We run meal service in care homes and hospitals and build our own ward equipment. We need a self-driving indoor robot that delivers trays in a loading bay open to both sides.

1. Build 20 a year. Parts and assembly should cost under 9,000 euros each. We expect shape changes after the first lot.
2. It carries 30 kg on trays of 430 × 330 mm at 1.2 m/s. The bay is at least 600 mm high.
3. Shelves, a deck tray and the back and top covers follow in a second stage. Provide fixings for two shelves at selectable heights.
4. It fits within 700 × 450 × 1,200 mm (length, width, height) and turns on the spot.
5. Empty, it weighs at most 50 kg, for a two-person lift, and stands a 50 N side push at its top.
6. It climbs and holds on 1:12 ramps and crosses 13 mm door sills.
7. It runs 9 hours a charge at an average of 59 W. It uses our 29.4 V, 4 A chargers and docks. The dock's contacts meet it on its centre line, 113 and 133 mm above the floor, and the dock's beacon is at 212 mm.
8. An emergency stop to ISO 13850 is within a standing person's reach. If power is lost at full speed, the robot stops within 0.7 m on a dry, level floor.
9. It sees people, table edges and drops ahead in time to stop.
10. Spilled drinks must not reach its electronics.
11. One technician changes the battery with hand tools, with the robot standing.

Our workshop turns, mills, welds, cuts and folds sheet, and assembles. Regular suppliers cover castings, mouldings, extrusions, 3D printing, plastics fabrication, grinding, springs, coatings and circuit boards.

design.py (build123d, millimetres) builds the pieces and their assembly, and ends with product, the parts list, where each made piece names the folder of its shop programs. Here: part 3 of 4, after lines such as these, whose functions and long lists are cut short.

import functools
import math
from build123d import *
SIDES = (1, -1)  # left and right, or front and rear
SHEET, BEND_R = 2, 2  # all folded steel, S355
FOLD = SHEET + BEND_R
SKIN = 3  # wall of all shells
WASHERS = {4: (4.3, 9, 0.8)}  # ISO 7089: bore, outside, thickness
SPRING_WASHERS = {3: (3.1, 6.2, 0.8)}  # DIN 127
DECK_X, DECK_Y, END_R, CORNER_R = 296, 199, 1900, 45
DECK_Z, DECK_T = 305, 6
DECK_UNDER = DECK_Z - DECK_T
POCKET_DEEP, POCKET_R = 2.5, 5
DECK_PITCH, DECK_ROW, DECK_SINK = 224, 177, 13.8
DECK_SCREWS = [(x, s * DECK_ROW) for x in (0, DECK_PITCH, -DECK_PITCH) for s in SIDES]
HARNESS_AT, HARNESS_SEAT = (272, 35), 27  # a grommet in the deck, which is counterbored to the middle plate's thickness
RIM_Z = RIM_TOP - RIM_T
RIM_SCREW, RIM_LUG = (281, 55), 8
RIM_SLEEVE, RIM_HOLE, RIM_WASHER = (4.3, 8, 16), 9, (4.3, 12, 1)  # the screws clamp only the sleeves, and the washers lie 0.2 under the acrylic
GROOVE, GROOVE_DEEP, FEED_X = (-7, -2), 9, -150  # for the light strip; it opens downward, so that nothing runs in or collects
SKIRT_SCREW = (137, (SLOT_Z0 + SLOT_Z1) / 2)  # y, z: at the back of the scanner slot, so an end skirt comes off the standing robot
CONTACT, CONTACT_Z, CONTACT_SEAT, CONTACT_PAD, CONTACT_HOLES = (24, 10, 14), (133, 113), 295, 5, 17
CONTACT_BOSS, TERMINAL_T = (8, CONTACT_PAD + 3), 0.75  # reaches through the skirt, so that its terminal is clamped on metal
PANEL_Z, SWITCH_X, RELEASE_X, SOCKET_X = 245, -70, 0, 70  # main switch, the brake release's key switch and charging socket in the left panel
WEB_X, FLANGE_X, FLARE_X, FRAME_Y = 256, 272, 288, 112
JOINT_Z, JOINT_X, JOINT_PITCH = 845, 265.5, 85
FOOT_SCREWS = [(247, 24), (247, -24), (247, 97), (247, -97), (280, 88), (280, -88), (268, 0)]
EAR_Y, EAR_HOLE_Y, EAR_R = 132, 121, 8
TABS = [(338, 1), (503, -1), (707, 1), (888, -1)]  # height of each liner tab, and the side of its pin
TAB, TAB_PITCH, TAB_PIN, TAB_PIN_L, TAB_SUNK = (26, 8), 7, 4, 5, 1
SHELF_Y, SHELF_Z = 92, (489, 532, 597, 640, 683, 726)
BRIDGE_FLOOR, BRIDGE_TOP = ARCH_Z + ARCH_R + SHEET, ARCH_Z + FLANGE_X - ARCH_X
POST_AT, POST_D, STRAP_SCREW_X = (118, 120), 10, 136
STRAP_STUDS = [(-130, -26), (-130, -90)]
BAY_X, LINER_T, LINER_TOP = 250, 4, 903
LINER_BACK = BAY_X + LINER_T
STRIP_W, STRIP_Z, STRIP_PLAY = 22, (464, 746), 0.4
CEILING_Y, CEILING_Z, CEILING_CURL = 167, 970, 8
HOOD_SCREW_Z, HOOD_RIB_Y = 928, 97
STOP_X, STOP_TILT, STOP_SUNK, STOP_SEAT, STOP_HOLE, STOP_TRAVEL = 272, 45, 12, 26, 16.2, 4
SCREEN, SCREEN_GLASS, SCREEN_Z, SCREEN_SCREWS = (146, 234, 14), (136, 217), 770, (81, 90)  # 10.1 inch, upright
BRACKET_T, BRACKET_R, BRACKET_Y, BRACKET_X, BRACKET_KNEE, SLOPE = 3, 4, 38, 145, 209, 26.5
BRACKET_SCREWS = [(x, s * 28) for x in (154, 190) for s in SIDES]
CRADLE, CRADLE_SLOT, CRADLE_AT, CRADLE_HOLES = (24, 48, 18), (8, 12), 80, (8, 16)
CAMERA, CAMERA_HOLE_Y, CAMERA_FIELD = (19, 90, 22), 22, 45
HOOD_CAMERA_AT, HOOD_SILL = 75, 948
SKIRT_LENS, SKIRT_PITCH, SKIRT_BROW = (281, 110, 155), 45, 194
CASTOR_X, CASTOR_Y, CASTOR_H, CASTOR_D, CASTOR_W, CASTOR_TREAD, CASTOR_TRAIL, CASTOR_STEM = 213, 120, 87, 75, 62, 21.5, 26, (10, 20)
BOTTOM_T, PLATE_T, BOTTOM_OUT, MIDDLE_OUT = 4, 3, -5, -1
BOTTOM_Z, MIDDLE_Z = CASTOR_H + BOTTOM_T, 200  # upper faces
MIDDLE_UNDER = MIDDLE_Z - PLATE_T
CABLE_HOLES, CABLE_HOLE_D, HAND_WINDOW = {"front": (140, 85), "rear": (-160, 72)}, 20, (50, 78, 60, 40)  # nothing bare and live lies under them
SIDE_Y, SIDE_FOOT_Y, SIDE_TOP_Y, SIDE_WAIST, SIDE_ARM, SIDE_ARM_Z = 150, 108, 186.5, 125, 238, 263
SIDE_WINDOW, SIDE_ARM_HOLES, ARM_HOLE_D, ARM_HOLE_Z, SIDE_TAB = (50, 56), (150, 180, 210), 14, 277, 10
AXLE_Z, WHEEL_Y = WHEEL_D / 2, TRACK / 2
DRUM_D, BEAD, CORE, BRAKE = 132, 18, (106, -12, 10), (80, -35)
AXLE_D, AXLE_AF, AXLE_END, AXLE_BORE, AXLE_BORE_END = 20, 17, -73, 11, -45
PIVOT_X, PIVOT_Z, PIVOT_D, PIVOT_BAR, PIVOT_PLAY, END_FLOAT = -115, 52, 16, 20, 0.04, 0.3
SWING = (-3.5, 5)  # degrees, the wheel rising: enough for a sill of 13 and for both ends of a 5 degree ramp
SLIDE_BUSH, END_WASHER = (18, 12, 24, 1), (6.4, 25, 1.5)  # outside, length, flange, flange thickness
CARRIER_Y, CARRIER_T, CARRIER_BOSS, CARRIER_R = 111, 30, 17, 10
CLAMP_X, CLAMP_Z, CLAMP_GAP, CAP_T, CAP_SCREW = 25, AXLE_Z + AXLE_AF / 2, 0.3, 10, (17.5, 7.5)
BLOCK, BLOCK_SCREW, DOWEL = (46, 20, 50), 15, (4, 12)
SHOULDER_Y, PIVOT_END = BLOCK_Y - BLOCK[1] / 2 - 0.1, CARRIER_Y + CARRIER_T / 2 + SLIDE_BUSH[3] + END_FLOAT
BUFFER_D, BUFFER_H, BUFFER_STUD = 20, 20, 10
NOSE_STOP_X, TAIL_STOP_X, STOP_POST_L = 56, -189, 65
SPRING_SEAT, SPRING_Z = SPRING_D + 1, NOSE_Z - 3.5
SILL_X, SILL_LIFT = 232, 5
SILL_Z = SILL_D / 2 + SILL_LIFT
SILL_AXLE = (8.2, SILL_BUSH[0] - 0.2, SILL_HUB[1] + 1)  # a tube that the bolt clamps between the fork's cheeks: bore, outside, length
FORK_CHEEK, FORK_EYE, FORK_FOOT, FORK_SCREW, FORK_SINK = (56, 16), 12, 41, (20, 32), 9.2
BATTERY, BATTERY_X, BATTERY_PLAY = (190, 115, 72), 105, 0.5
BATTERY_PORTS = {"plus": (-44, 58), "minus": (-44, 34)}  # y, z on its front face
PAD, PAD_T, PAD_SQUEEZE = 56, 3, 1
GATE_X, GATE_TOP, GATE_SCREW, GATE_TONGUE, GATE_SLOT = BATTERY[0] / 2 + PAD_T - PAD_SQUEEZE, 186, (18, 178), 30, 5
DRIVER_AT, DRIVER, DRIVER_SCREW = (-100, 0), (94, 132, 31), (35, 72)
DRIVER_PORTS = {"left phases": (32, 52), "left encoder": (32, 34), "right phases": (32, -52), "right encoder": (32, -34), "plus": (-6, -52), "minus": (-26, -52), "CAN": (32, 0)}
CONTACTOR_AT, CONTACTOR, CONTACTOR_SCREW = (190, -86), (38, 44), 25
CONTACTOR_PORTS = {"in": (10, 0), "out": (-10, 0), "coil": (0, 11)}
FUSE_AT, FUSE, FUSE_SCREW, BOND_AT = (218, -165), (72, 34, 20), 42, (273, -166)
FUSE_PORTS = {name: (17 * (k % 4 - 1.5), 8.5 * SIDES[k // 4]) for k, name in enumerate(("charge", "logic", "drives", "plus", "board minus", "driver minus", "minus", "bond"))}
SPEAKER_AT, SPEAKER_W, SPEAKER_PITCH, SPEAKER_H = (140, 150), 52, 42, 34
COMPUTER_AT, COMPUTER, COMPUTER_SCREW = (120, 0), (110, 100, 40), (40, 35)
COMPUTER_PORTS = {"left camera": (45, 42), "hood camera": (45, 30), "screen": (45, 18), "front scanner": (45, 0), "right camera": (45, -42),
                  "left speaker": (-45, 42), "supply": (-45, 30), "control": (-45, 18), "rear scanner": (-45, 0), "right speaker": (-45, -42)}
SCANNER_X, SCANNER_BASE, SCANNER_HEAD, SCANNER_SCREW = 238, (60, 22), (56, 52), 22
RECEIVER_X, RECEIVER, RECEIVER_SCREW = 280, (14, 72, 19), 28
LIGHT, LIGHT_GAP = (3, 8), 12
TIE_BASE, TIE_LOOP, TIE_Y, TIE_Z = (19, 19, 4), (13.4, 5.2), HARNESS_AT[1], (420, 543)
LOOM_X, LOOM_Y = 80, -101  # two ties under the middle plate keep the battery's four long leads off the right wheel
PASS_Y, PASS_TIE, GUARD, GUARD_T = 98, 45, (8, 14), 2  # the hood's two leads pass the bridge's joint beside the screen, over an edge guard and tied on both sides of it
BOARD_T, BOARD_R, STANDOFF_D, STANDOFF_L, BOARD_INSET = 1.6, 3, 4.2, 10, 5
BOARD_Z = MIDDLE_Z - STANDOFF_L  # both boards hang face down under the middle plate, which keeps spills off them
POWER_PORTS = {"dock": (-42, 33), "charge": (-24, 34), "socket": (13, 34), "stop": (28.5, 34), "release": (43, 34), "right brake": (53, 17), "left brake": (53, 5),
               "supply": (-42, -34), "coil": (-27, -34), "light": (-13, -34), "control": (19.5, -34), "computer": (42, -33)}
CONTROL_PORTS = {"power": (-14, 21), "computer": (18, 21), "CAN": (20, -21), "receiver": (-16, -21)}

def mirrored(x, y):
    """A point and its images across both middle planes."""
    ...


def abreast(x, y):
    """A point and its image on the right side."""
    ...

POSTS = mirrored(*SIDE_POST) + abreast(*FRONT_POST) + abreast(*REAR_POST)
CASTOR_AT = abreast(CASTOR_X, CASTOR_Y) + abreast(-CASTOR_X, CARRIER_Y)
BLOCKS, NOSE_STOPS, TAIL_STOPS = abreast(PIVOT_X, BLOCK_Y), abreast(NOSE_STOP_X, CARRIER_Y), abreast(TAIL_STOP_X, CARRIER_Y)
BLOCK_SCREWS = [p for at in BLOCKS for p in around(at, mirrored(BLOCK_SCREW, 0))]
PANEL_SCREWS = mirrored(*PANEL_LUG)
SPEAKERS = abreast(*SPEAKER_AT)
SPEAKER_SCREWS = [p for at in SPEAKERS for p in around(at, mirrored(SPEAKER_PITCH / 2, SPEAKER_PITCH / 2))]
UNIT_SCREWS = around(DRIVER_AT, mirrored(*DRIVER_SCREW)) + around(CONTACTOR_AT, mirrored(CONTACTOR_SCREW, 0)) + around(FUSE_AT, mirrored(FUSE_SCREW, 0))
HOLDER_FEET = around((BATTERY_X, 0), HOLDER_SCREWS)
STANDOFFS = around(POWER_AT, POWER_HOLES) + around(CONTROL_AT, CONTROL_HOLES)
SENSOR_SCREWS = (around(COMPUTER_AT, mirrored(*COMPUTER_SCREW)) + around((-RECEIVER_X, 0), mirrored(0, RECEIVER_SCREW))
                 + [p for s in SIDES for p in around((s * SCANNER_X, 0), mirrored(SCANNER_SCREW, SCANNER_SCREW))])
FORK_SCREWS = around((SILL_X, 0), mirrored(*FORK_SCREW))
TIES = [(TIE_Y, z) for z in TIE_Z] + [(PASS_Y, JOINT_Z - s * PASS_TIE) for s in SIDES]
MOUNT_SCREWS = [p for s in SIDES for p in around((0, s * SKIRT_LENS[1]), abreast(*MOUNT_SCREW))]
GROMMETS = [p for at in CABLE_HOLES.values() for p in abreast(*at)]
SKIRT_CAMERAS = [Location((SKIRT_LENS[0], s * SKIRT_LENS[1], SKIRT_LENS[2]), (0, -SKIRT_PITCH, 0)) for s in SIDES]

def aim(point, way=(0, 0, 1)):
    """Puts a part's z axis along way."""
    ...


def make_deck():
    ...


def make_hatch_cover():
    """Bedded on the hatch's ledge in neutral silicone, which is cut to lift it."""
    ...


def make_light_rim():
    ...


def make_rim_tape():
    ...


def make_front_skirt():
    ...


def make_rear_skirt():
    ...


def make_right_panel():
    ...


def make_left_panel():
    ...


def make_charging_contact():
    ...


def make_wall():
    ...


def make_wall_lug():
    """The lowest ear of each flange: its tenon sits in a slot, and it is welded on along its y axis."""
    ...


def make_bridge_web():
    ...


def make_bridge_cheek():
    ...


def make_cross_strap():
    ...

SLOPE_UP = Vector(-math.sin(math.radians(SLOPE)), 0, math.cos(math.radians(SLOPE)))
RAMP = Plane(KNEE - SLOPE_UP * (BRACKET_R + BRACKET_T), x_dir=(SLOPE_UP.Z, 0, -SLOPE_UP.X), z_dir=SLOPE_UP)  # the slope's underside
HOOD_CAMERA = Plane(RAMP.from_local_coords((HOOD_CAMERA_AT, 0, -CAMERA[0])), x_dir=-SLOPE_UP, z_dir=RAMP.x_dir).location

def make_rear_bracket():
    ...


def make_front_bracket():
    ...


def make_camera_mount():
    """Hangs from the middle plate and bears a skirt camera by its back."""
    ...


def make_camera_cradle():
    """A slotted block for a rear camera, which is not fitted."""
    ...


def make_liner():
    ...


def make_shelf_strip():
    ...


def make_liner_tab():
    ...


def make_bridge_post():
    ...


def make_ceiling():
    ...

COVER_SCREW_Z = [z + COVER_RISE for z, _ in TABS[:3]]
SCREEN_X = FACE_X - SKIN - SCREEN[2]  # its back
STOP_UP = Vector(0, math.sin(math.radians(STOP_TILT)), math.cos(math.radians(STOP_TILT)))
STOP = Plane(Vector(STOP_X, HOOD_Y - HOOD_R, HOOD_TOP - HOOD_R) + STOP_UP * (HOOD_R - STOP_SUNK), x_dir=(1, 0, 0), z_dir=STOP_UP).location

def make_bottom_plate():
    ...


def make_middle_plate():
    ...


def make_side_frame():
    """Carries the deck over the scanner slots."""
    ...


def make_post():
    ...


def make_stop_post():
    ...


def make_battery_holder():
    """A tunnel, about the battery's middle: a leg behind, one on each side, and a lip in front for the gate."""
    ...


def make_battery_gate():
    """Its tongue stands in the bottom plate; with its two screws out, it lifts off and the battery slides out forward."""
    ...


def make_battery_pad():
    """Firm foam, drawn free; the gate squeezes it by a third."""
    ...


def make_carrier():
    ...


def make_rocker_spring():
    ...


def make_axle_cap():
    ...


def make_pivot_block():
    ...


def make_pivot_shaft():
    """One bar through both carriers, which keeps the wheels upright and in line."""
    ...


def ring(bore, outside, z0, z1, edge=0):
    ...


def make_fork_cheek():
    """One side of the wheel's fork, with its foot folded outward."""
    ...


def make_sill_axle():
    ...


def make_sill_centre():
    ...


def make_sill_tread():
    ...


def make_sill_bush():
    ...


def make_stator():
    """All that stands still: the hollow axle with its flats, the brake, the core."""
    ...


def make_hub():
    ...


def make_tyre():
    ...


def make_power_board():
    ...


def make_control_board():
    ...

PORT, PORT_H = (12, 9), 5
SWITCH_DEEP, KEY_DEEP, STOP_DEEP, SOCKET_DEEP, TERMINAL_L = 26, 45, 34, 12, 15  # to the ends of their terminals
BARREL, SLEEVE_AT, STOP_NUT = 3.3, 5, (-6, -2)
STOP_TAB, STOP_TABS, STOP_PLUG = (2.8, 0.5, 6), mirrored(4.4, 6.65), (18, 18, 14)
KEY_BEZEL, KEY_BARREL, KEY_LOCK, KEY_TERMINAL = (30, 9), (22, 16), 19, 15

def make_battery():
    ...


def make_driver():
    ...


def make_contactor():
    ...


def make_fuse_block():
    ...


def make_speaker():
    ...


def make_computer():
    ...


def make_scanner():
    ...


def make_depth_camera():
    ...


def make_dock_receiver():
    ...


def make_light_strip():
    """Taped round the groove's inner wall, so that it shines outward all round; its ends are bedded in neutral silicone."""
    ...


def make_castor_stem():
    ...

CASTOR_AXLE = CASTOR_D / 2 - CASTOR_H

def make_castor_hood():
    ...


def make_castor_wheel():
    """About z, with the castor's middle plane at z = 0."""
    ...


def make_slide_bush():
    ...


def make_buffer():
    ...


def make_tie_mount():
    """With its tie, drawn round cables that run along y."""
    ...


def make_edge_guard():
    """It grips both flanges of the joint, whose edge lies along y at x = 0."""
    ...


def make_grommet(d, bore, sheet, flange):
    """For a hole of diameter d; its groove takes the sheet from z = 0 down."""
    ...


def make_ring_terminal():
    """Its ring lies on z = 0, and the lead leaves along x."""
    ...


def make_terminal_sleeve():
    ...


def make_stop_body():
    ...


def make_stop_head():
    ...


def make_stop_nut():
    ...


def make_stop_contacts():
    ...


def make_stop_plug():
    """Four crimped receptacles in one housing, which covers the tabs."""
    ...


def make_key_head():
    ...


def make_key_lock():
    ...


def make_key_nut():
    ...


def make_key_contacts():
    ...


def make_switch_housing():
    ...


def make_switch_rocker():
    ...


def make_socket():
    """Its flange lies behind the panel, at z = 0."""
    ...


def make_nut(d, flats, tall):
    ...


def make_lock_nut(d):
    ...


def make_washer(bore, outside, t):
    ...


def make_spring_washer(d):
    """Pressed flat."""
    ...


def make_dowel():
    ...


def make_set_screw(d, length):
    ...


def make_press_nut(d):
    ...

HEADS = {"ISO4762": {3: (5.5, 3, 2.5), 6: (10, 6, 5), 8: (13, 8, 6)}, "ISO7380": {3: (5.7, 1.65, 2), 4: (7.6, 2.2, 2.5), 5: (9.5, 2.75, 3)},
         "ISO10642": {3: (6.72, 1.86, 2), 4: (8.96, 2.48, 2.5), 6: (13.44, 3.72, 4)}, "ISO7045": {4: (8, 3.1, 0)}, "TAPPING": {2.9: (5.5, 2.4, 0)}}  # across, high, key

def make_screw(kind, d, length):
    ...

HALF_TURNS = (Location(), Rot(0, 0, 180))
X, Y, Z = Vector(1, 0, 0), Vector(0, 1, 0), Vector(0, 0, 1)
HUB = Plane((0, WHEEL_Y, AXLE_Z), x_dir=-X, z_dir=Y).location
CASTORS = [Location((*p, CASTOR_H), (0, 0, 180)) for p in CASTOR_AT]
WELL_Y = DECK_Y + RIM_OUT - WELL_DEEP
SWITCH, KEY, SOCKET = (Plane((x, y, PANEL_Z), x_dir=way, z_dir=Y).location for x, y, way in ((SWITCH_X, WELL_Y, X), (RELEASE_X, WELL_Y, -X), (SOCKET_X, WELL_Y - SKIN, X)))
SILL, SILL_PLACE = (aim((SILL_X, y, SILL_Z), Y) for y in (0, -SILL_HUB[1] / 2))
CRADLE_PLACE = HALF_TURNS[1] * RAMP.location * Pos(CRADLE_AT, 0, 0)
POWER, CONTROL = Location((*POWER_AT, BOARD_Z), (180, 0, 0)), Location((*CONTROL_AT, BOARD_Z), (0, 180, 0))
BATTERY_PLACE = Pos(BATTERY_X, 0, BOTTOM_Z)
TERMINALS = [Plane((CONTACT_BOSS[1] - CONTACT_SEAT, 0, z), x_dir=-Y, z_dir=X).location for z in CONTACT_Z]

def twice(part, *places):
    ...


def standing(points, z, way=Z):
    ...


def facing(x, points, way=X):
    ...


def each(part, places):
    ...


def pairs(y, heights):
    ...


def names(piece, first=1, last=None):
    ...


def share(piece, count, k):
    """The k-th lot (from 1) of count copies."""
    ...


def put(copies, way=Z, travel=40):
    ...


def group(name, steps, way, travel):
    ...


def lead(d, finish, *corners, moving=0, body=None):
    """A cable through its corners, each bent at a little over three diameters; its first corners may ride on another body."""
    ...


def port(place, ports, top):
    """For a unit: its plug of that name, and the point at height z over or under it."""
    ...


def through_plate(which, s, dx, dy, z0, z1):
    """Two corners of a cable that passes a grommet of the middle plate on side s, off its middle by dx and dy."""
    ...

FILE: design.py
def harness():
    """All leads keep out from under the deck's hatch."""
    fuse, contactor = port(Pos(*FUSE_AT, BOTTOM_Z), FUSE_PORTS, FUSE[2] + PORT_H), port(Pos(*CONTACTOR_AT, BOTTOM_Z), CONTACTOR_PORTS, CONTACTOR[1] + PORT_H)
    driver, computer = port(Pos(*DRIVER_AT, BOTTOM_Z), DRIVER_PORTS, DRIVER[2] + PORT_H), port(Pos(*COMPUTER_AT, MIDDLE_Z), COMPUTER_PORTS, COMPUTER[2] + PORT_H)
    power, control = port(POWER, POWER_PORTS, BOARD_T), port(CONTROL, CONTROL_PORTS, BOARD_T)
    plus, minus = (Vector(BATTERY_X + BATTERY[0] / 2 + PORT_H, y, BOTTOM_Z + z) for y, z in BATTERY_PORTS.values())
    upper, lower = ((place * Pos(TERMINAL_L, 0, BARREL / 2)).position for place in TERMINALS)
    tabs, pole, scanner = WELL_Y - SWITCH_DEEP, PANEL_Z + 5.5, SCANNER_X - SCANNER_BASE[0] / 2 - PORT_H
    tied, riser, past_joint = WEB_X + SHEET + TIE_BASE[2] + TIE_LOOP[1] / 2, HARNESS_AT[0], FLANGE_X + GUARD_T + 2.5
    stop, thin, thick = TIE_Y + 4.5, TIE_Y + 0.6, TIE_Y - 3.9
    hood_plug, button = (HOOD_CAMERA * Pos(-CAMERA[0] / 2, thin, -CAMERA[2] / 2)).position, (STOP * Pos(0, 0, STOP_TAB[2] - STOP_DEEP - STOP_PLUG[2])).position
    key, feed = (KEY * Pos(0, KEY_TERMINAL, 2 - KEY_DEEP)).position, RIM_Z + GROOVE_DEEP - LIGHT[1] / 2
    slack = [(tied, PASS_Y + 2.2, 940), (280, 76, 940), (280, 76, 898), (280, 50, 898), (280, 50, 940)]  # a loop that lets the hood come 100 forward with the button plugged in

    def up_the_wall(y, z0, z1):
        return [(riser, y, z0), (riser, y, 360), (tied, y, 400), (tied, y, z1)]

    def past_the_wheel(dy, dz):
        return [(s * (LOOM_X + TIE_BASE[0]), LOOM_Y + dy, MIDDLE_UNDER - TIE_BASE[2] - TIE_LOOP[1] / 2 + dz) for s in SIDES]

    def over_the_joint(y, z0):
        return [(tied, y, z0), (tied, y, JOINT_Z - 32), (past_joint, y, JOINT_Z - 12), (past_joint, y, JOINT_Z + 12), (tied, y, JOINT_Z + 32)]
    cables = [
        lead(4.5, "red", plus, plus + (19, 0, 0), (224, -120, plus.Z), *fuse("plus", plus.Z)[::-1]),
        lead(4.5, "black", minus, minus + (19, 0, 0), (224, -112, minus.Z), (218, -135, 136), (218, -150, 136), *fuse("minus", 136)[::-1]),
        lead(4.5, "green", *fuse("bond", 132), (*BOND_AT, 132), (*BOND_AT, BOTTOM_Z + 2.2)),  # bonds the chassis
        lead(4.5, "red", *fuse("drives", 160), *contactor("in", 160)[::-1]),
        lead(4.5, "red", *contactor("out", 172), (130, -97, 172), *past_the_wheel(4.1, 0), *driver("plus", 150)[::-1]),
        lead(4.5, "black", *fuse("driver minus", 166), (130, -107, 166), *past_the_wheel(-4.1, 0), (-126, -105, 176), *driver("minus", 150)[::-1]),
        lead(2.5, "red", *fuse("logic", 176), *through_plate("front", -1, 0, 4, 176, 284), (70, 114, 284), (-20, 114, 284), (SWITCH_X, 114, pole), (SWITCH_X, tabs, pole)),
        lead(2.5, "red", (SWITCH_X + 10, tabs, pole), (SWITCH_X + 10, 130, pole), (-75, 95, 228), *through_plate("rear", 1, 0, 4.5, 228, 174), *power("supply", 174, -2)[::-1]),
        lead(2.5, "black", *fuse("board minus", 152), (130, -104, 152), *past_the_wheel(0, -1.3), (-122, -94, 160), (-122, -80, 144), (-160, -50, 144), *power("supply", 144, 2)[::-1]),
        lead(2.5, "red", *fuse("charge", 158), (130, -101, 162), *past_the_wheel(0, 1.3), (-112, -90, 178), (-130, -68, 162), *power("charge", 162)[::-1]),
        lead(3, "grey", *power("coil", 168), (-110, 8, 168), (-20, -45, 180), (60, -70, 180), *contactor("coil", 180)[::-1]),
        lead(2.5, "red", upper, upper - (0, 24, 0), (-245, -30, upper.Z), *power("dock", upper.Z, -2)[::-1]),
        lead(2.5, "black", lower, lower - (0, 24, 0), (-245, -30, lower.Z), *power("dock", lower.Z, 2)[::-1]),
        lead(4, "black", (SOCKET_X, WELL_Y - SKIN - SOCKET_DEEP, PANEL_Z), (SOCKET_X, 136, PANEL_Z), (30, 136, 216), (-72, 136, 216), *through_plate("rear", -1, 0, -4.2, 224, 172), *power("socket", 172)[::-1]),
        lead(4, "black", key, (key.X, 130, key.Z), (-45, 130, 232), (-100, -80, 240), *through_plate("rear", -1, 0, 4.2, 240, 168), *power("release", 168)[::-1]),
        lead(4, "black", button, button - STOP_UP * 16, *(up_the_wall(stop, 280, 700) + over_the_joint(PASS_Y + 2.2, 776) + slack)[::-1],
             (235, 50, 280), (200, -105, 280), (-60, -105, 280), *through_plate("rear", -1, 4.4, 0, 250, 175), *power("stop", 175)[::-1]),
        lead(5, "grey", *power("control", 162), *control("power", 162)[::-1]),
        lead(3.5, "black", *power("computer", 174), *through_plate("rear", 1, 0, -4, 174, 262), (-120, 66, 262), (-80, 100, 262), (40, 100, 262), *computer("supply", 262)[::-1]),
        lead(3.5, "black", *control("computer", 170), *through_plate("rear", 1, 4.2, 0, 170, 270), (-80, 106, 270), (30, 106, 270), *computer("control", 270)[::-1]),
        lead(3.5, "grey", *control("CAN", 156), *driver("CAN", 156)[::-1]),
        lead(3, "black", (-RECEIVER_X, -RECEIVER[1] / 2, 212), (-RECEIVER_X, -72, 212), *through_plate("rear", -1, -4.5, 0, 212, 155), (-60, -38, 166), *control("receiver", 166)[::-1]),
        lead(3.5, "black", (-scanner, 0, 213), (-190, 0, 213), (-190, 0, 277), (-80, 100, 277), (34, 100, 277), *computer("rear scanner", 277)[::-1]),
        lead(3.5, "black", (scanner, 0, 213), (190, 0, 213), (190, 0, 262), *computer("front scanner", 262)[::-1]),
        lead(5, "black", *computer("screen", 274), *up_the_wall(thick, 274, 570), (SCREEN_X + 7, thick, 625), (SCREEN_X + 7, thick, SCREEN_Z - SCREEN[1] / 2)),
        lead(3.5, "black", *computer("hood camera", 268), *up_the_wall(thin, 268, 704), *over_the_joint(PASS_Y - 2.2, 780), (tied, PASS_Y - 2.2, 906), (hood_plug.X - 11, thin, 955), hood_plug - RAMP.x_dir * 12, hood_plug),
    ]
    for colour, dx in (("red", -1), ("black", 1)):
        x = FEED_X + dx
        cables += [lead(1.5, colour, (x, DECK_Y + GROOVE[0], feed), (x, 178, feed), (x, 166, ARM_HOLE_Z), (x, 110, ARM_HOLE_Z), *through_plate("rear", 1, dx - 4.5, 0, 260, 178 + dx), *power("light", 178 + dx, dx)[::-1])]
    for s, side, camera in zip(SIDES, ("left", "right"), SKIRT_CAMERAS):
        y, rocker, plug = s * (WHEEL_Y + AXLE_BORE_END), side + " carrier", camera * Pos(-CAMERA[0] / 2, s * 33, CAMERA[2] / 2)
        brake = s * (WHEEL_Y + BRAKE[1] + 6)
        cables += [
            lead(6.5, "black", (0, y, AXLE_Z + 2.2), (0, s * 70, AXLE_Z + 2.2), (0, s * 70, 150), *driver(side + " phases", 150)[::-1], moving=2, body=rocker),
            lead(4, "grey", (0, y, AXLE_Z - 3.3), (0, s * 63, AXLE_Z - 3.3), (0, s * 63, 141), *driver(side + " encoder", 141)[::-1], moving=2, body=rocker),
            lead(3.5, "black", (0, brake, AXLE_Z + BRAKE[0] / 2), (0, brake, 140), (-40, s * 100, 140), (-75, s * 62, 174), *power(side + " brake", 174)[::-1], moving=2, body=rocker),
            lead(3.5, "black", plug.position, (plug * Pos(0, 0, 42)).position, (170, s * 143, 183), *through_plate("front", s, 4, -1, 183, 262), *computer(side + " camera", 262)[::-1]),
        ]
        for colour, dx in (("red", -1.25), ("black", 1.25)):
            cone = (SPEAKER_AT[0] + dx - 3, s * SPEAKER_AT[1])
            cables += [lead(1.5, colour, (*cone, BOTTOM_Z + SPEAKER_H), (*cone, 187), *through_plate("front", s, dx - 3, -1, 187, 256 + dx), *computer(side + " speaker", 256 + dx, dx)[::-1])]
    return cables


SILL_WHEEL = ["Sill centre-1", "Sill tread-1", "Sill bush-1"]
PANEL_INSERTS = {"Left panel-1": ["Insert-1", "Insert-3"], "Right panel-1": ["Insert-2", "Insert-4"]}


def castor(k):
    return put(names("Castor stem", k) + names("Castor hood", k) + share("Castor wheel", 2, k), -Z)


def undercarriage():
    """Both carriers on their shaft, built aside and set under the bottom plate; then the motors."""
    steps, motors = [{"put": ["Pivot shaft-1"]}], []
    for k, (s, side) in enumerate(zip(SIDES, ("left", "right")), 1):
        out, (first, second) = Y * s, share("Slide bush", 2, k)
        steps += [put(names("Pivot block", k), out, 60), put(names("Dowel", k)), put(names("Set screw", k), -Z),
                  *group(side + " carrier", [{"put": names("Carrier", k)}, put([first], Y), put([second], -Y), castor(2 + k), put(names("Rocker spring", k))], out, 50),
                  put(names("End washer", k), out), put(names("Pivot screw", 4 + k), out)]
        motors += [put([f"{part}-{k}" for part in ("Stator", "Hub", "Tyre")], out, 110), put(names("Axle cap", k)), put(share("Cap screw", 4, k))]
    return [*group("undercarriage", steps, -Z, 60), put(names("Pivot screw", 1, 4)), *motors]


def building_order():
    order = [{"put": ["Bottom plate-1"]}, castor(1), castor(2), put(names("Castor nut", 1, 2)), put(names("Post", 1, 8)), put(names("Post screw", 1, 8), -Z), put(names("Buffer", 1, 2), -Z), *undercarriage()]
    fork = [{"put": SILL_WHEEL}, put(["Sill axle-1"], Y)]
    for k, s in enumerate(SIDES, 1):
        fork += group(f"fork cheek {k}", [{"put": names("Fork cheek", k)}, put(share("Fork nut", 2, k), -Z, 20)], Y * s, 30)
    order += [*group("sill wheel", fork + [put(["Sill bolt-1"], Y, 60), put(["Sill nut-1"], -Y, 20)], -Z, 40), put(names("Fork screw", 1, 4), Z, 20)]
    order += group("battery holder", [{"put": ["Battery holder-1"]}, put(names("Gate nut", 1, 2), -X, 20)], Z, 140)
    order += [put(["Motor driver-1", "Contactor-1", "Fuse block-1", "Speaker-1", "Speaker-2"], Z, 140), put(names("Unit screw", 1, 13) + names("Speaker screw", 1, 8), Z, 140)]
    mounts = []
    for k in (1, 2):
        view = Vector(math.cos(math.radians(SKIRT_PITCH)), 0, math.sin(math.radians(SKIRT_PITCH)))
        mounts += group(f"skirt camera {k}", [{"put": names("Camera mount", k)}, put(share("Mount nut", 2, k), -Z, 20), put(names("Depth camera", k), view), put(names("Sensor screw", 13 + 2 * k, 14 + 2 * k), -view)], -Z, 40)
    order += group("middle plate", [
        {"put": ["Middle plate-1"]}, put(names("Standoff", 1, len(STANDOFFS)) + names("Plate grommet", 1, 4)), put(["Power board-1", "Control board-1"], -Z), put(names("Board screw", 1, len(STANDOFFS)), -Z),
        put(["Computer-1", "Scanner-1", "Scanner-2", "Dock receiver-1"]), put(names("Sensor screw", 1, 14), -Z), put(names("Stop post", 1, 2), -Z), put(names("Post screw", 9, 10)),
        put(names("Buffer", 3, 4) + names("Tie mount", 5, 6), -Z), *mounts, put(names("Unit screw", 14, 17))], Z, 100)
    order += [put(names("Post screw", 11, 14), Z, 70)]
    for k in (1, 2):
        out, (first, second) = X * SIDES[k - 1], share("Skirt nut", 2, k)
        fittings = [put(share("Deck nut", 3, k), -Z), put([first], -out, 20), put([second], out, 20)] + [put(["Grommet-1"], Y)] * (k == 1)
        order += group(f"side frame {k}", [{"put": names("Side frame", k)}, *fittings], Z, 70)
    order += [put(names("Post screw", 15, 18), Z, 110)]
    order += group("deck", [{"put": ["Light rim-1"]}, put(["Light strip-1"], -Z), put(["Rim tape-1"]), put(["Deck-1"]),
                            *[put(names(piece, 1, 4), -Z) for piece in ("Rim sleeve", "Rim washer", "Rim screw")], put(["Plate grommet-5"])], Z, 40)
    order += [put(names("Deck screw", 1, 2))]
    ends = list(zip((1, 2), (X, -X)))
    for k, out in ends:
        lugs = share("Wall lug", 2, k)
        nuts = [put(share("Shelf nut", 12, k), out), put(share("Joint nut", 3, k), -Z)] + [put(names("Face nut", 1, 6), -X), put(names("Tie mount", 1, 3), X)] * (k == 1)
        order += group(f"wall {k}", [{"put": names("Wall", k)}, put(lugs[:1], Z.cross(out)), put(lugs[1:], out.cross(Z)), *nuts], Z, 40)
        feet = share("Foot screw", 7, k)
        order += [put(feet[:4], Z, 560), {"put": feet[4:], "path": [[0, 0, 15], list(out * 60)]}]
    ceiling = [{"put": ["Ceiling-1"]}, put(names("Ceiling bush", 1, 2), X), put(names("Ceiling bush", 3, 4), -X), put(names("Bridge post", 1, 2))]
    order += group("bridge", [
        {"put": ["Bridge web-1"]}, put(["Bridge cheek-1"], Y), put(["Bridge cheek-2"], -Y), put(names("Face nut", 7, 8), -X), put(names("Strap nut", 1, 2), -Z),
        *group("ceiling", ceiling, -Z, 160), put(["Cross strap-1"]), put(names("Strap screw", 1, 2) + names("Top screw", 1, 2) + names("Long tapping screw", 1, 2) + names("Tapping screw", 21, 22)),
        put(names("Tapping screw", 17, 18), X), put(names("Tapping screw", 19, 20), -X)], Z, 60)
    order += [put(names("Joint screw", 1, 6), Z, 160), put(["Tie mount-4", "Edge guard-1"], X)]
    square = Vector(-SLOPE_UP.X, 0, SLOPE_UP.Z)
    order += group("front bracket", [{"put": ["Front bracket-1"]}, put(["Depth camera-3"], -SLOPE_UP), put(names("Camera screw", 1, 2), SLOPE_UP)], Z, 60)
    order += group("rear bracket", [{"put": ["Rear bracket-1"]}, put(["Camera cradle-1"], -square), put(names("Camera screw", 3, 4), square)], Z, 60)
    order += [put(names("Bracket screw", 1, 8), Z, 70)]
    for k, out in ends:
        glued = share("Liner tab", 8, k) + share("Edge bush", 8, k) + share("Shelf strip", 2, k) + share("Liner sole", 2, k)
        order += [{"group": f"liner {k}", "steps": [{"put": names("Liner", k)}, put(glued, out), put(names("Load label", k), -out)]}, {"put": [f"@liner {k}"], "path": [list(out * -70), [0, -420, 0]]}, put(share("Tapping screw", 8, k), out)]
    order += [put(names("Deck screw", 3, 6))]
    order += group("front cover", [{"put": ["Front cover-1"]}, put(["Screen-1"], -X), put(names("Tapping screw", 25, 28), -X)], X, 60)
    order += group("hood", [{"put": ["Hood-1"]}, put(["Stop body-1", "Stop head-1"], STOP_UP), put(["Stop nut-1"], -STOP_UP), put(["Stop contacts-1"], -STOP_UP)], X, 80)
    order += [put(names("Face washer", 1, 8), X), put(names("Face screw", 1, 8), X), put(names("Tapping screw", 23, 24), -X)]
    order += [{"put": ["Stop plug-1"], "path": [list(STOP_UP * -8), [-20, -8, 8], [-40, 0, 30], [0, 0, 60]]}]  # through the hood's open back
    order += [put(["Hatch cover-1"])]
    controls = [put(["Switch housing-1", "Switch rocker-1"], Y), put(["Key head-1", "Key lock-1"], Y), put(["Key nut-1"], -Y), put(["Key contacts-1"], -Y), put(["Charging socket-1"], -Y), put(["Socket nut-1"], Y)]
    order += group("left panel", [{"put": ["Left panel-1"]}, put(PANEL_INSERTS["Left panel-1"], -Z, 20), *controls], Y, 200)
    order += group("right panel", [{"put": ["Right panel-1"]}, put(PANEL_INSERTS["Right panel-1"], -Z, 20)], -Y, 200)
    order += [put(names("Skirt washer", 1, 4), -Z, 20), put(names("Skirt screw", 1, 4), -Z, 20)]
    order += group("rear skirt", [{"put": ["Rear skirt-1"]}, put(names("Charging contact", 1, 2), -X), put(names("Contact screw", 1, 4), X),
                                  put(names("Ring terminal", 1, 2) + names("Terminal sleeve", 1, 2), X), put(names("Terminal washer", 1, 2), X), put(names("Terminal screw", 1, 2), X)], -X, 200)
    # The battery and the front skirt go on last, so they are the first to come off; the fuse block then lies open at the front right corner.
    order += [put(["Battery-1"], X, 300), {"group": "gate", "steps": [{"put": ["Battery gate-1"]}, put(["Battery pad-1"], -X)]}, {"put": ["@gate"], "path": [[0, 0, 5], [110, 0, 0]]},
              put(names("Unit screw", 18, 19), X, 110), put(["Front skirt-1"], X, 200)]
    return order + [put(names(piece, 3 + 2 * k, 4 + 2 * k), out, 180) for k, out in ends for piece in ("Skirt washer", "Skirt screw")]


def joins():
    def onto(copies, piece, how):
        return [[c, piece, how] for c in copies]
    out = [j for panel, inserts in PANEL_INSERTS.items() for j in onto(inserts, panel, "press")]  # melted in with a hot tip
    out += onto(names("Bridge cheek", 1, 2), "Bridge web-1", "weld")  # stitches of 20 in every 60 on both sides in turn, listed as whole seams
    out += onto(["Light strip-1", "Rim tape-1"], "Light rim-1", "glue") + onto(names("Tie mount", 1, 3), "Wall-1", "glue")  # by their own tape, as the next five
    out += [["Rim tape-1", "Deck-1", "glue"], ["Battery pad-1", "Battery gate-1", "glue"], ["Tie mount-4", "Bridge web-1", "glue"]] + onto(names("Tie mount", 5, 6), "Middle plate-1", "glue")
    out += [["Edge guard-1", "Wall-1", "clamp"], ["Stop plug-1", "Stop contacts-1", "press"]]  # by the guard's steel core, and by the plug's sprung receptacles
    # Press nuts and standoffs are clinched: the sheet flows into an undercut in the shank, which is drawn plain
    out += onto(names("Standoff", 1, len(STANDOFFS)), "Middle plate-1", "press") + onto(names("Face nut", 3, 6), "Wall-1", "press") + onto(names("Gate nut", 1, 2), "Battery holder-1", "press")
    out += onto(names("Ceiling bush", 1, 4) + names("Bridge post", 1, 2), "Ceiling-1", "glue") + [["Switch housing-1", "Left panel-1", "snap"], ["Hatch cover-1", "Deck-1", "glue"]]
    for k in (1, 2):
        out += onto(share("Deck nut", 3, k) + share("Skirt nut", 2, k), f"Side frame-{k}", "press") + onto(share("Mount nut", 2, k), f"Camera mount-{k}", "press")
        out += onto(share("Shelf nut", 12, k) + share("Joint nut", 3, k), f"Wall-{k}", "press") + onto(share("Wall lug", 2, k), f"Wall-{k}", "weld")
        out += onto(names("Face nut", k), f"Wall lug-{k}", "press") + onto([f"Face nut-{6 + k}", f"Strap nut-{k}"], f"Bridge cheek-{k}", "press")
        out += onto(share("Liner tab", 8, k) + share("Edge bush", 8, k) + share("Shelf strip", 2, k) + share("Liner sole", 2, k) + names("Load label", k), f"Liner-{k}", "glue")
        out += onto(share("Slide bush", 2, k), f"Carrier-{k}", "press")  # sold oversize for an H7 bore and drawn as pressed in
        out += onto(names("Dowel", k), f"Pivot block-{k}", "press") + onto(share("Fork nut", 2, k), f"Fork cheek-{k}", "press")
    return out


def mechanism():
    """Bodies, joints, stops, springs and drives."""
    bodies, joints, stops, springs, drives = {"frame": ["Bottom plate-1"]}, [], [], [], []
    for k, (s, side) in enumerate(zip(SIDES, ("left", "right")), 1):
        carrier, wheel, rocker = side + " carrier", side + " wheel", side + " suspension"
        bodies[carrier] = [f"{p}-{k}" for p in ("Carrier", "Axle cap", "Stator")] + share("Slide bush", 2, k) + share("Cap screw", 4, k) + names("Castor stem", 2 + k)
        bodies[wheel] = [f"Hub-{k}", f"Tyre-{k}"]
        # The floor sets it, like a balance: below 0 the wheel drops into a dip, above 0 the castor does.
        joints += [{"name": rocker, "type": "hinge", "on": "frame", "moves": carrier, "at": [PIVOT_X, s * CARRIER_Y, PIVOT_Z], "axis": [0, -1, 0], "range": list(SWING), "holds_by": "load"},
                   {"name": wheel, "type": "hinge", "on": carrier, "moves": wheel, "at": [0, s * WHEEL_Y, AXLE_Z], "axis": [0, 1, 0]}]
        stops += [{"joint": rocker, "at": at, "between": [f"Carrier-{k}", f"Buffer-{n}"]} for at, n in zip(SWING, (2 + k, k))]
        springs += [{"copy": f"Rocker spring-{k}", "from": [carrier, [NOSE_STOP_X, s * CARRIER_Y, SPRING_Z]], "to": ["frame", [NOSE_STOP_X, s * CARRIER_Y, CASTOR_H]]}]
        drives += [{"joint": wheel, "by": [f"Stator-{k}", f"Hub-{k}"], "rated": 5, "peak": 12, "speed": 834, "brake": True}]  # direct drive, 1.2 m/s
    for k, ((x, y), on) in enumerate(zip(CASTOR_AT, ("frame", "frame", "left carrier", "right carrier")), 1):
        swivel = f"castor {k}"
        bodies[swivel] = names("Castor hood", k)
        joints += [{"name": swivel, "type": "hinge", "on": on, "moves": swivel, "at": [x, y, CASTOR_H], "axis": [0, 0, 1]}]
        for n in (2 * k - 1, 2 * k):
            bodies[f"castor wheel {n}"] = names("Castor wheel", n)
            joints += [{"name": f"castor wheel {n}", "type": "hinge", "on": swivel, "moves": f"castor wheel {n}", "at": [x - CASTOR_TRAIL, y, CASTOR_D / 2], "axis": [0, 1, 0]}]
    bodies |= {"sill wheel": SILL_WHEEL, "stop button": ["Stop head-1"], "main switch": ["Switch rocker-1"], "brake release": ["Key lock-1"]}
    joints += [{"name": "sill wheel", "type": "hinge", "on": "frame", "moves": "sill wheel", "at": [SILL_X, 0, SILL_Z], "axis": [0, 1, 0]},
               {"name": "stop button", "type": "slide", "on": "frame", "moves": "stop button", "at": list(STOP.position), "axis": list(-STOP_UP), "range": [0, STOP_TRAVEL]},
               {"name": "main switch", "type": "hinge", "on": "frame", "moves": "main switch", "at": list(SWITCH.position), "axis": [0, 0, 1], "range": [0, 16]},
               {"name": "brake release", "type": "hinge", "on": "frame", "moves": "brake release", "at": list(KEY.position), "axis": [0, 1, 0], "range": [-90, 0]}]
    return {"bodies": bodies, "joints": joints, "stops": stops, "springs": springs, "drives": drives}


def made(material, finish, *pieces, **more):
    return {p: {"folder": p.lower().replace(" ", "_"), "material": material, "finish": finish, **more} for p in pieces}


def bought(name, material, finish, grams, tapped=(), **more):
    """tapped: M3 holes as (mouth, bottom)."""
    threads = {"threads": [{"male": False, "d": 3, "pitch": 0.5, "from": list(a), "to": list(b)} for a, b in tapped]} if tapped else {}
    return {"bought": name, "material": material, "finish": finish, "grams": grams, **threads, **more}


def thread(male, d, pitch, z0, z1):
    return [{"male": male, "d": d, "pitch": pitch, "from": [0, 0, z0], "to": [0, 0, z1]}]


# Screws in metal threads take medium thread-locker, but for those of the end skirts, the battery gate, the terminals and the bond.
# The rim's screws take a dry nylon patch, as a liquid locker cracks acrylic.
SCREWS = {"Post screw": ("ISO4762", 6, 16), "Deck screw": ("ISO10642", 6, 16), "Pivot screw": ("ISO4762", 6, 16), "Cap screw": ("ISO4762", 6, 25), "Top screw": ("ISO4762", 3, 5),
          "Foot screw": ("ISO7380", 5, 8), "Rim screw": ("ISO7380", 4, 22), "Skirt screw": ("ISO7045", 4, 10), "Face screw": ("ISO7045", 4, 10), "Unit screw": ("ISO7380", 4, 8),
          "Joint screw": ("ISO7380", 4, 6), "Speaker screw": ("ISO7380", 3, 6), "Board screw": ("ISO7380", 3, 6), "Strap screw": ("ISO7380", 3, 6), "Sensor screw": ("ISO7380", 3, 8),
          "Terminal screw": ("ISO7380", 3, 8), "Contact screw": ("ISO7380", 3, 12), "Bracket screw": ("ISO10642", 3, 5), "Camera screw": ("ISO10642", 3, 8),
          "Sill bolt": ("ISO4762", 8, 55), "Fork screw": ("ISO10642", 4, 10), "Tapping screw": ("TAPPING", 2.9, 9.5), "Long tapping screw": ("TAPPING", 2.9, 13)}
SET_SCREW = (6, 6)


def pieces():
    black, cream, gloss = "black paint", "#e3dfb6 plastic", "#08080a paint"
    motor = "6.5 inch hub servo motor 24 V 120 W with solid tyre 165 x 45, 5 N m at 6 A, 12 N m at 15 A, Hall sensors, 4096-line encoder, spring-applied brake 4 N m 24 V 12 W"
    swivel = "twin-wheel swivel castor, 75 mm polyurethane treads, stem M10 x 20, 75 kg"
    stop, switch = "emergency stop button 16 mm, 30 mm head, twist release, 2 NC", "snap-in DC rocker switch for a 28.5 x 22 cut-out, 2-pole, 2 x 20 A at 30 V"
    key, sill = "key switch for a 22 mm panel hole, off and on, 1 NO, 10 A, with its key drawn out", "solid wheel 75 x 32, bore 12, plain bearing, rubber, 50 kg"
    socket, terminal = "GX16-2 charging socket with nut, 7 A", "crimp ring terminal M3, red, 0.5-1.5 mm2"

    def under(points):
        return [((*p, 0), (*p, 7)) for p in points]
    return {
        **made("aluminium 6061-T6", black, "Deck"),
        **made("aluminium 6061-T6", "aluminium", "Carrier", "Pivot block", "Post", "Stop post", "Camera cradle"),
        **made("aluminium 5052-H32", "aluminium", "Front bracket", "Rear bracket"),
        **made("aluminium 5052-H32", black, "Middle plate", "Hatch cover"),
        **made("structural steel S355", "zinc steel", "Axle cap"),
        **made("structural steel S355", black, "Bottom plate", "Side frame", "Battery holder", "Battery gate", "Fork cheek", "Camera mount", "Wall", "Wall lug", "Bridge web", "Bridge cheek", "Cross strap"),
        **made("stainless steel 303", "stainless steel", "Pivot shaft", "Sill axle"),
        **made("spring steel", "zinc steel", "Rocker spring"),
        **made("brass C360", "nickel", "Charging contact"),
        **made("foam", "black foam", "Battery pad"),
        **made("acrylic", "#8d8782 plastic", "Light rim"),
        **made("PA12", "#e4e4e0 paint", "Front skirt", "Rear skirt", "Left panel", "Right panel"),
        **made("PA12", gloss, "Ceiling", "Hood", "Front cover"),
        **made("ABS", cream, "Liner", "Shelf strip", "Liner tab", "Liner sole", "Edge bush", "Ceiling bush", "Bridge post"),
        **made("FR4", "green", "Power board", "Control board"),
        "Stator": bought(motor, "steel and copper", "blackened steel", 1850), "Hub": bought(motor, "aluminium, steel and magnets", "black paint", 1150), "Tyre": bought(motor, "rubber", "black rubber", 350),
        "Slide bush": bought("flanged plain bush 16 x 18 x 12, flange 24, plastic", "filled pa6 with solid lubricant", "dark grey plastic", 1.22),
        "End washer": bought("large or penny washer M6, 25 x 1.5, zinc steel", "mild steel", "zinc steel", 5.4),
        "Buffer": bought("rubber stop buffer 20 x 20, stud M6 x 10", "rubber", "black rubber", 13, threads=thread(True, 6, 1, 0, -BUFFER_STUD)),
        "Sill centre": bought(sill, "pa6", "white nylon", 49), "Sill tread": bought(sill, "rubber", "grey rubber", 65), "Sill bush": bought(sill, "pa6", "grey plastic", 9),
        "Rim tape": bought("double-sided acrylic foam tape 8 x 0.8, 1.85 m", "acrylic foam", "grey foam", 8),
        "Rim sleeve": bought("aluminium round spacer M4 x 16, plain, outside 8", "aluminium", "plain aluminium", 1.55),
        "Rim washer": bought("large or penny washer ISO7093 M4, 12 x 1, zinc steel", "mild steel", "zinc steel", 0.77),
        "Edge guard": bought("clip-on edge trim 8 x 8 with a steel core, for edges of 2 to 4 mm, cut to 14", "pvc", "black plastic", 1),
        "Tie mount": bought("self-adhesive cable tie mount 19 x 19 with a 2.5 tie", "pa66", "black plastic", 1.5),
        "Grommet": bought("rubber grommet for a 14 hole in 2 mm sheet, bore 8", "rubber", "black rubber", 1),
        "Plate grommet": bought("rubber grommet for a 20 mm hole, 20 x 15, 3 mm panel", "rubber", "black rubber", 2.17, flexible=True),
        "Ring terminal": bought(terminal, "copper, tinned", "tin", 0.42), "Terminal sleeve": bought(terminal, "pvc", "red plastic", 0.08),
        "Terminal washer": bought("spring lock washer M3, DIN 127 B, 3.1 x 6.2 x 0.8", "zinc steel", "zinc steel", 0.114),
        "Load label": bought("printed label 140 x 60, self-adhesive: fill trays evenly, heavy loads in the middle", "polyester", "white plastic", 2),
        "Castor stem": bought(swivel, "zinc steel", "zinc steel", 38.2, threads=thread(True, CASTOR_STEM[0], 1.5, 0, CASTOR_STEM[1])),
        "Castor hood": bought(swivel, "pa6", "black plastic", 66.6), "Castor wheel": bought(swivel, "pa6", "black plastic", 50.8),
        "Battery": bought("lithium-ion battery pack 7S8P 25.9 V 26 Ah, 40 A, with protection board and thermistor", "cells in a plastic case", "#2a6fc9 plastic", 3450),
        "Motor driver": bought("two-channel brushless servo driver 24 V, 2 x 15 A, 30 A peak, CAN", "aluminium", "black paint", 450),
        "Contactor": bought("DC contactor 50 A, coil 24 V 3 W", "pa6", "black plastic", 130),
        "Fuse block": bought("three-way blade fuse block with a common feed and a negative bus, fuses 30 A, 7.5 A and 5 A, 32 V", "pa6", "black plastic", 80),
        "Speaker": bought("2 inch square-frame loudspeaker, 8 ohm 5 W", "zinc steel", "zinc steel", 106),
        "Computer": bought("fanless navigation computer 12 V 20 W, with Wi-Fi and audio amplifier", "aluminium", "black paint", 620, under(mirrored(*COMPUTER_SCREW))),
        "Scanner": bought("2D laser scanner 905 nm, 270 degrees, 25 m, USB 5 V 2 W", "polycarbonate", "black plastic", 160, under(mirrored(SCANNER_SCREW, SCANNER_SCREW))),
        "Depth camera": bought("depth camera 58 x 45 degrees, USB 5 V 2 W", "aluminium", "dark grey paint", 60, [((-CAMERA[0], s * CAMERA_HOLE_Y, 0), (7 - CAMERA[0], s * CAMERA_HOLE_Y, 0)) for s in SIDES]),
        "Dock receiver": bought("infrared dock receiver, 3 eyes, 5 V", "ABS", "black plastic", 18, under(mirrored(0, RECEIVER_SCREW))),
        "Screen": bought("open-frame touch screen 10.1 inch, USB-C 5 V 5 W", "glass and steel", "black glass", 520),
        "Light strip": bought("constant-current LED strip 24 V (20 to 30 V) 4 W, 8 x 3, 1.85 m, IP65 with sealed ends, self-adhesive", "polyimide tape with LEDs, cast in silicone", "white plastic", 65),
        "Stop body": bought(stop, "pa6", "black plastic", 5, threads=thread(True, 16, 1, -9.5, -0.5)), "Stop head": bought(stop, "pa6", "red plastic", 6),
        "Stop nut": bought(stop, "pa6", "black plastic", 1.5, threads=thread(False, 16, 1, -5.9, -2)), "Stop contacts": bought(stop, "pa6", "black plastic", 5),
        "Stop plug": bought("insulated 4-way push-on plug for a 16 mm button's tabs 2.8 x 0.5, 5 A", "pa66", "black plastic", 4),
        "Key head": bought(key, "pa6", "black plastic", 12, threads=thread(True, 22, 1.5, -2.4, -16)), "Key lock": bought(key, "zinc alloy", "chrome", 13),
        "Key nut": bought(key, "pa6", "grey plastic", 2.5, threads=thread(False, 22, 1.5, -SKIN, -SKIN - 4.9)), "Key contacts": bought(key, "pa6", "grey plastic", 20),
        "Switch housing": bought(switch, "pa66", "black plastic", 10.9), "Switch rocker": bought(switch, "pa66", "black plastic", 3.6),
        "Charging socket": bought(socket, "zinc alloy, nickel plated", "nickel", 11.7, threads=thread(True, 16, 1, 0, 11.5)),
        "Socket nut": bought(socket, "brass, nickel plated", "nickel", 1.4, threads=thread(False, 16, 1, 0, 2)),
        "Castor nut": {"bought": "ISO7040 M10"}, "Sill nut": {"bought": "ISO7040 M8"}, "Deck nut": {"bought": "CLINCH M6"}, "Shelf nut": {"bought": "CLINCH M5", "finish": "blackened steel"},
        **{name: {"bought": "CLINCH M4"} for name in ("Joint nut", "Face nut", "Skirt nut", "Mount nut", "Gate nut", "Fork nut")}, "Strap nut": {"bought": "CLINCH M3"},
        "Face washer": {"bought": "ISO7089 M4"}, "Skirt washer": {"bought": "ISO7089 M4"}, "Standoff": {"bought": f"STANDOFF M3x{STANDOFF_L}"}, "Insert": {"bought": "INSERT M4x6"},
        "Dowel": {"bought": "ISO2338 {}x{}".format(*DOWEL)}, "Set screw": {"bought": "ISO4026 M{}x{}".format(*SET_SCREW)},
        **{name: {"bought": f"{kind} {'' if kind == 'TAPPING' else 'M'}{d}x{length}", "finish": "blackened steel" if name == "Top screw" else "zinc steel"} for name, (kind, d, length) in SCREWS.items()},
    }


if __name__ == "__main__":
    screw = {name: make_screw(*size) for name, size in SCREWS.items()}
    washer, washer_t, clinch = make_washer(*WASHERS[4]), WASHERS[4][2], make_press_nut(4)
    lugs = [Plane((FLANGE_X - SHEET / 2, s * FRAME_Y, TABS[0][0]), x_dir=Y * s, z_dir=X * s).location for s in SIDES]
    tabs = [Plane((LINER_BACK - TAB_SUNK, s * EAR_HOLE_Y, z), x_dir=Z * pin, z_dir=X).location for z, pin in TABS for s in SIDES]
    strap_screws, gate_screws, skirt_screws = abreast(-STRAP_SCREW_X, POST_AT[1]), pairs(GATE_SCREW[0], GATE_SCREW[1:]), pairs(SKIRT_SCREW[0], SKIRT_SCREW[1:])
    skirt_seats = standing(PANEL_SCREWS, CASTOR_H, -Z) + [turn * p for turn in HALF_TURNS for p in facing(SIDE_WAIST + FOLD + SKIN, skirt_screws)]
    carriers, shaft_ends = standing(abreast(0, CARRIER_Y), 0), [aim((PIVOT_X, s * PIVOT_END, PIVOT_Z), Y * s) for s in SIDES]
    gate = Plane((BATTERY_X + GATE_X, 0, 0), x_dir=Y, z_dir=X).location
    joint, face_screws = [(JOINT_X, k * JOINT_PITCH) for k in (-1, 0, 1)], pairs(EAR_HOLE_Y, COVER_SCREW_Z + [HOOD_SCREW_Z])
    contacts = [Plane((-CONTACT_SEAT, 0, z), x_dir=Y, z_dir=-X).location for z in CONTACT_Z]
    assembly = Compound(children=[
        make_bottom_plate(),  # Bottom plate-1
        make_middle_plate(),  # Middle plate-1
        *each(make_post(), standing(POSTS, BOTTOM_Z)),  # Post
        *each(make_stop_post(), standing(TAIL_STOPS, MIDDLE_UNDER - STOP_POST_L)),  # Stop post
        *each(screw["Post screw"], standing(POSTS, CASTOR_H, -Z) + standing(TAIL_STOPS + POSTS[4:], MIDDLE_Z) + standing(POSTS[:4], MIDDLE_Z + SHEET)),  # Post screw
        *twice(make_side_frame()),  # Side frame
        *twice(make_press_nut(6), *standing(DECK_SCREWS[::2], DECK_UNDER - SHEET, -Z)),  # Deck nut
        *twice(clinch, *[aim((e * (SIDE_WAIST + BEND_R), *SKIRT_SCREW), X * -e) for e in SIDES]),  # Skirt nut
        aim((FEED_X, SIDE_Y + SHEET, ARM_HOLE_Z), Y) * make_grommet(ARM_HOLE_D, 8, SHEET, 18),  # Grommet-1

        *each(make_grommet(CABLE_HOLE_D, 15, PLATE_T, 25), standing(GROMMETS, MIDDLE_Z) + standing([HARNESS_AT], DECK_UNDER + PLATE_T)),  # Plate grommet
        *each(make_castor_stem(), CASTORS),  # Castor stem
        *each(make_castor_hood(), CASTORS),  # Castor hood
        *each(make_castor_wheel(), [c * aim((CASTOR_TRAIL, 0, CASTOR_AXLE), Y * s) for c in CASTORS for s in SIDES]),  # Castor wheel
        *each(make_lock_nut(10), standing(CASTOR_AT[:2], BOTTOM_Z)),  # Castor nut
        *each(make_fork_cheek(), [Pos(SILL_X, 0) * turn for turn in HALF_TURNS]),  # Fork cheek
        *each(clinch, standing(sorted(FORK_SCREWS, key=lambda p: -p[1]), CASTOR_H - SHEET, -Z)),  # Fork nut
        *each(screw["Fork screw"], standing(FORK_SCREWS, BOTTOM_Z - (FORK_SINK - HEADS["ISO10642"][4][0]) / 2)),  # Fork screw
        SILL_PLACE * make_sill_centre(),  # Sill centre-1
        SILL_PLACE * make_sill_tread(),  # Sill tread-1
        SILL_PLACE * make_sill_bush(),  # Sill bush-1
        SILL * make_sill_axle(),  # Sill axle-1
        SILL * Pos(0, 0, SILL_AXLE[2] / 2 + SHEET) * screw["Sill bolt"],  # Sill bolt-1
        SILL * aim((0, 0, -SILL_AXLE[2] / 2 - SHEET), -Z) * make_lock_nut(8),  # Sill nut-1
        aim((PIVOT_X, 0, PIVOT_Z), Y) * make_pivot_shaft(),  # Pivot shaft-1
        *each(make_pivot_block(), standing(BLOCKS, PIVOT_Z)),  # Pivot block
        *each(make_dowel(), standing(BLOCKS, BOTTOM_Z - DOWEL[1])),  # Dowel
        *each(make_set_screw(*SET_SCREW), standing(BLOCKS, PIVOT_Z - (PIVOT_D - PIVOT_PLAY) / 2 - SET_SCREW[1], -Z)),  # Set screw
        *each(make_carrier(), carriers),  # Carrier
        *each(make_slide_bush(), [c * aim((PIVOT_X, s * CARRIER_T / 2, PIVOT_Z), Y * s) for c in carriers for s in SIDES]),  # Slide bush
        *each(make_washer(*END_WASHER), shaft_ends),  # End washer
        *each(screw["Pivot screw"], standing(BLOCK_SCREWS, BOTTOM_Z) + [end * Pos(0, 0, END_WASHER[2]) for end in shaft_ends]),  # Pivot screw
        *each(make_buffer(), standing(NOSE_STOPS, CASTOR_H, -Z) + standing(TAIL_STOPS, MIDDLE_UNDER - STOP_POST_L, -Z)),  # Buffer
        *each(make_rocker_spring(), standing(NOSE_STOPS, SPRING_Z)),  # Rocker spring
        *each(make_axle_cap(), [c * Pos(0, 0, CLAMP_Z) for c in carriers]),  # Axle cap
        *each(screw["Cap screw"], [c * p for c in carriers for p in standing(mirrored(*CAP_SCREW), CLAMP_Z + CAP_T)]),  # Cap screw
        *twice(make_stator(), HUB),  # Stator
        *twice(make_hub(), HUB),  # Hub
        *twice(make_tyre(), HUB),  # Tyre
        BATTERY_PLACE * make_battery(),  # Battery-1
        Pos(BATTERY_X, 0) * make_battery_holder(),  # Battery holder-1
        *each(clinch, facing(BATTERY_X + GATE_X - SHEET, gate_screws, -X)),  # Gate nut
        gate * make_battery_gate(),  # Battery gate-1
        gate * Pos(0, BOTTOM_Z + BATTERY[2] / 2, -PAD_T) * make_battery_pad(),  # Battery pad-1
        Pos(*DRIVER_AT, BOTTOM_Z) * make_driver(),  # Motor driver-1
        Pos(*CONTACTOR_AT, BOTTOM_Z) * make_contactor(),  # Contactor-1
        Pos(*FUSE_AT, BOTTOM_Z) * make_fuse_block(),  # Fuse block-1
        *each(screw["Unit screw"], standing(UNIT_SCREWS, BOTTOM_Z + 3) + standing(HOLDER_FEET, BOTTOM_Z + SHEET) + standing([BOND_AT], BOTTOM_Z)),  # Unit screw
        *each(screw["Unit screw"], standing(MOUNT_SCREWS, MIDDLE_Z) + facing(BATTERY_X + GATE_X + SHEET, gate_screws)),  # Unit screw
        *each(make_speaker(), standing(SPEAKERS, BOTTOM_Z)),  # Speaker
        *each(screw["Speaker screw"], standing(SPEAKER_SCREWS, BOTTOM_Z + 2)),  # Speaker screw
        *each(ring(3, STANDOFF_D, 0, STANDOFF_L), standing(STANDOFFS, MIDDLE_Z, -Z)),  # Standoff
        POWER * make_power_board(),  # Power board-1
        CONTROL * make_control_board(),  # Control board-1
        *each(screw["Board screw"], standing(STANDOFFS, BOARD_Z - BOARD_T, -Z)),  # Board screw
        Pos(*COMPUTER_AT, MIDDLE_Z) * make_computer(),  # Computer-1
        *twice(make_scanner(), Pos(SCANNER_X, 0, MIDDLE_Z)),  # Scanner
        Pos(-RECEIVER_X, 0, MIDDLE_Z) * make_dock_receiver(),  # Dock receiver-1
        *each(make_camera_mount(), standing(abreast(0, SKIRT_LENS[1]), 0)),  # Camera mount
        *each(clinch, standing(MOUNT_SCREWS, MIDDLE_UNDER - SHEET, -Z)),  # Mount nut
        *each(make_depth_camera(), [*SKIRT_CAMERAS, HOOD_CAMERA]),  # Depth camera
        *each(screw["Sensor screw"], standing(SENSOR_SCREWS, MIDDLE_UNDER, -Z) + [c * p for c in SKIRT_CAMERAS for p in facing(-CAMERA[0] - SHEET, pairs(CAMERA_HOLE_Y, [0]), -X)]),  # Sensor screw
        make_deck(),  # Deck-1
        Pos(0, 0, DECK_Z - POCKET_DEEP) * make_hatch_cover(),  # Hatch cover-1
        *each(screw["Deck screw"], standing(DECK_SCREWS, DECK_Z - (DECK_SINK - HEADS["ISO10642"][6][0]) / 2)),  # Deck screw
        make_light_rim(),  # Light rim-1
        make_rim_tape(),  # Rim tape-1
        *each(make_washer(*RIM_SLEEVE), standing(mirrored(*RIM_SCREW), DECK_UNDER, -Z)),  # Rim sleeve
        *each(make_washer(*RIM_WASHER), standing(mirrored(*RIM_SCREW), DECK_UNDER - RIM_SLEEVE[2], -Z)),  # Rim washer
        *each(screw["Rim screw"], standing(mirrored(*RIM_SCREW), DECK_UNDER - RIM_SLEEVE[2] - RIM_WASHER[2], -Z)),  # Rim screw
        make_light_strip(),  # Light strip-1
        make_front_skirt(),  # Front skirt-1
        HALF_TURNS[1] * make_rear_skirt(),  # Rear skirt-1
        make_left_panel(),  # Left panel-1
        HALF_TURNS[1] * make_right_panel(),  # Right panel-1
        *each(ring(4, 5, -6, 0), standing(PANEL_SCREWS, BOTTOM_Z, -Z)),  # Insert
        *each(washer, skirt_seats),  # Skirt washer
        *each(screw["Skirt screw"], [seat * Pos(0, 0, washer_t) for seat in skirt_seats]),  # Skirt screw
        *each(make_charging_contact(), contacts),  # Charging contact
        *each(screw["Contact screw"], facing(CONTACT_PAD - CONTACT_SEAT, pairs(CONTACT_HOLES / 2, CONTACT_Z))),  # Contact screw
        *each(make_ring_terminal(), TERMINALS),  # Ring terminal
        *each(make_terminal_sleeve(), TERMINALS),  # Terminal sleeve
        *each(make_spring_washer(3), [t * Pos(0, 0, TERMINAL_T) for t in TERMINALS]),  # Terminal washer
        *each(screw["Terminal screw"], [t * Pos(0, 0, TERMINAL_T + SPRING_WASHERS[3][2]) for t in TERMINALS]),  # Terminal screw
        STOP * make_stop_body(),  # Stop body-1
        STOP * make_stop_head(),  # Stop head-1
        STOP * Pos(0, 0, -SKIN - STOP_NUT[1]) * make_stop_nut(),  # Stop nut-1
        STOP * make_stop_contacts(),  # Stop contacts-1
        STOP * make_stop_plug(),  # Stop plug-1
        SWITCH * make_switch_housing(),  # Switch housing-1
        SWITCH * make_switch_rocker(),  # Switch rocker-1
        KEY * make_key_head(),  # Key head-1
        KEY * make_key_lock(),  # Key lock-1
        KEY * make_key_nut(),  # Key nut-1
        KEY * make_key_contacts(),  # Key contacts-1
        SOCKET * make_socket(),  # Charging socket-1
        SOCKET * Pos(0, 0, SKIN) * make_nut(16, 18, 2),  # Socket nut-1
        *twice(make_wall()),  # Wall
        *twice(make_wall_lug(), *lugs),  # Wall lug
        *twice(make_press_nut(5), *facing(WEB_X + SHEET, pairs(SHELF_Y, SHELF_Z))),  # Shelf nut
        *twice(clinch, *standing(joint, JOINT_Z - SHEET, -Z)),  # Joint nut
        *each(clinch, facing(FLANGE_X - SHEET, face_screws, -X)),  # Face nut
        *each(make_tie_mount(), [Plane((WEB_X + SHEET, y, z), x_dir=Y, z_dir=X).location for y, z in TIES]),  # Tie mount
        *each(make_tie_mount(), [Plane((s * LOOM_X, LOOM_Y, MIDDLE_UNDER), x_dir=Y, z_dir=-Z).location for s in SIDES]),  # Tie mount
        Pos(FLANGE_X, PASS_Y, JOINT_Z) * make_edge_guard(),  # Edge guard-1
        *twice(screw["Foot screw"], *standing(FOOT_SCREWS, DECK_Z + SHEET)),  # Foot screw
        make_bridge_web(),  # Bridge web-1
        *twice(make_bridge_cheek()),  # Bridge cheek
        *twice(screw["Joint screw"], *standing(joint, JOINT_Z + SHEET)),  # Joint screw
        make_cross_strap(),  # Cross strap-1
        *each(make_press_nut(3), standing(strap_screws, BRIDGE_TOP - SHEET, -Z)),  # Strap nut
        *each(screw["Strap screw"], standing(strap_screws, BRIDGE_TOP + SHEET)),  # Strap screw
        *each(screw["Top screw"], standing(STRAP_STUDS, BRIDGE_TOP + SHEET)),  # Top screw
        *each(make_bridge_post(), standing([(-POST_AT[0], s * POST_AT[1]) for s in SIDES], CEILING_Z + SKIN)),  # Bridge post
        *each(screw["Long tapping screw"], standing([(-POST_AT[0], s * POST_AT[1]) for s in SIDES], BRIDGE_TOP + SHEET)),  # Long tapping screw
        make_front_bracket(),  # Front bracket-1
        HALF_TURNS[1] * make_rear_bracket(),  # Rear bracket-1
        *twice(screw["Bracket screw"], *standing(BRACKET_SCREWS, BRIDGE_FLOOR + BRACKET_T)),  # Bracket screw
        CRADLE_PLACE * make_camera_cradle(),  # Camera cradle-1
        *each(screw["Camera screw"], [RAMP.location * Pos(HOOD_CAMERA_AT, s * CAMERA_HOLE_Y, BRACKET_T) for s in SIDES]),  # Camera screw
        *each(screw["Camera screw"], [CRADLE_PLACE * Pos(CRADLE_HOLES[0], s * CRADLE_HOLES[1], BRACKET_T) for s in SIDES]),  # Camera screw
        make_ceiling(),  # Ceiling-1
        *twice(make_liner()),  # Liner
        *twice(make_liner_tab(), *tabs),  # Liner tab
        *twice(make_shelf_strip(), *[Plane((BAY_X, s * SHELF_Y, sum(STRIP_Z) / 2), x_dir=Y, z_dir=X).location for s in SIDES]),  # Shelf strip
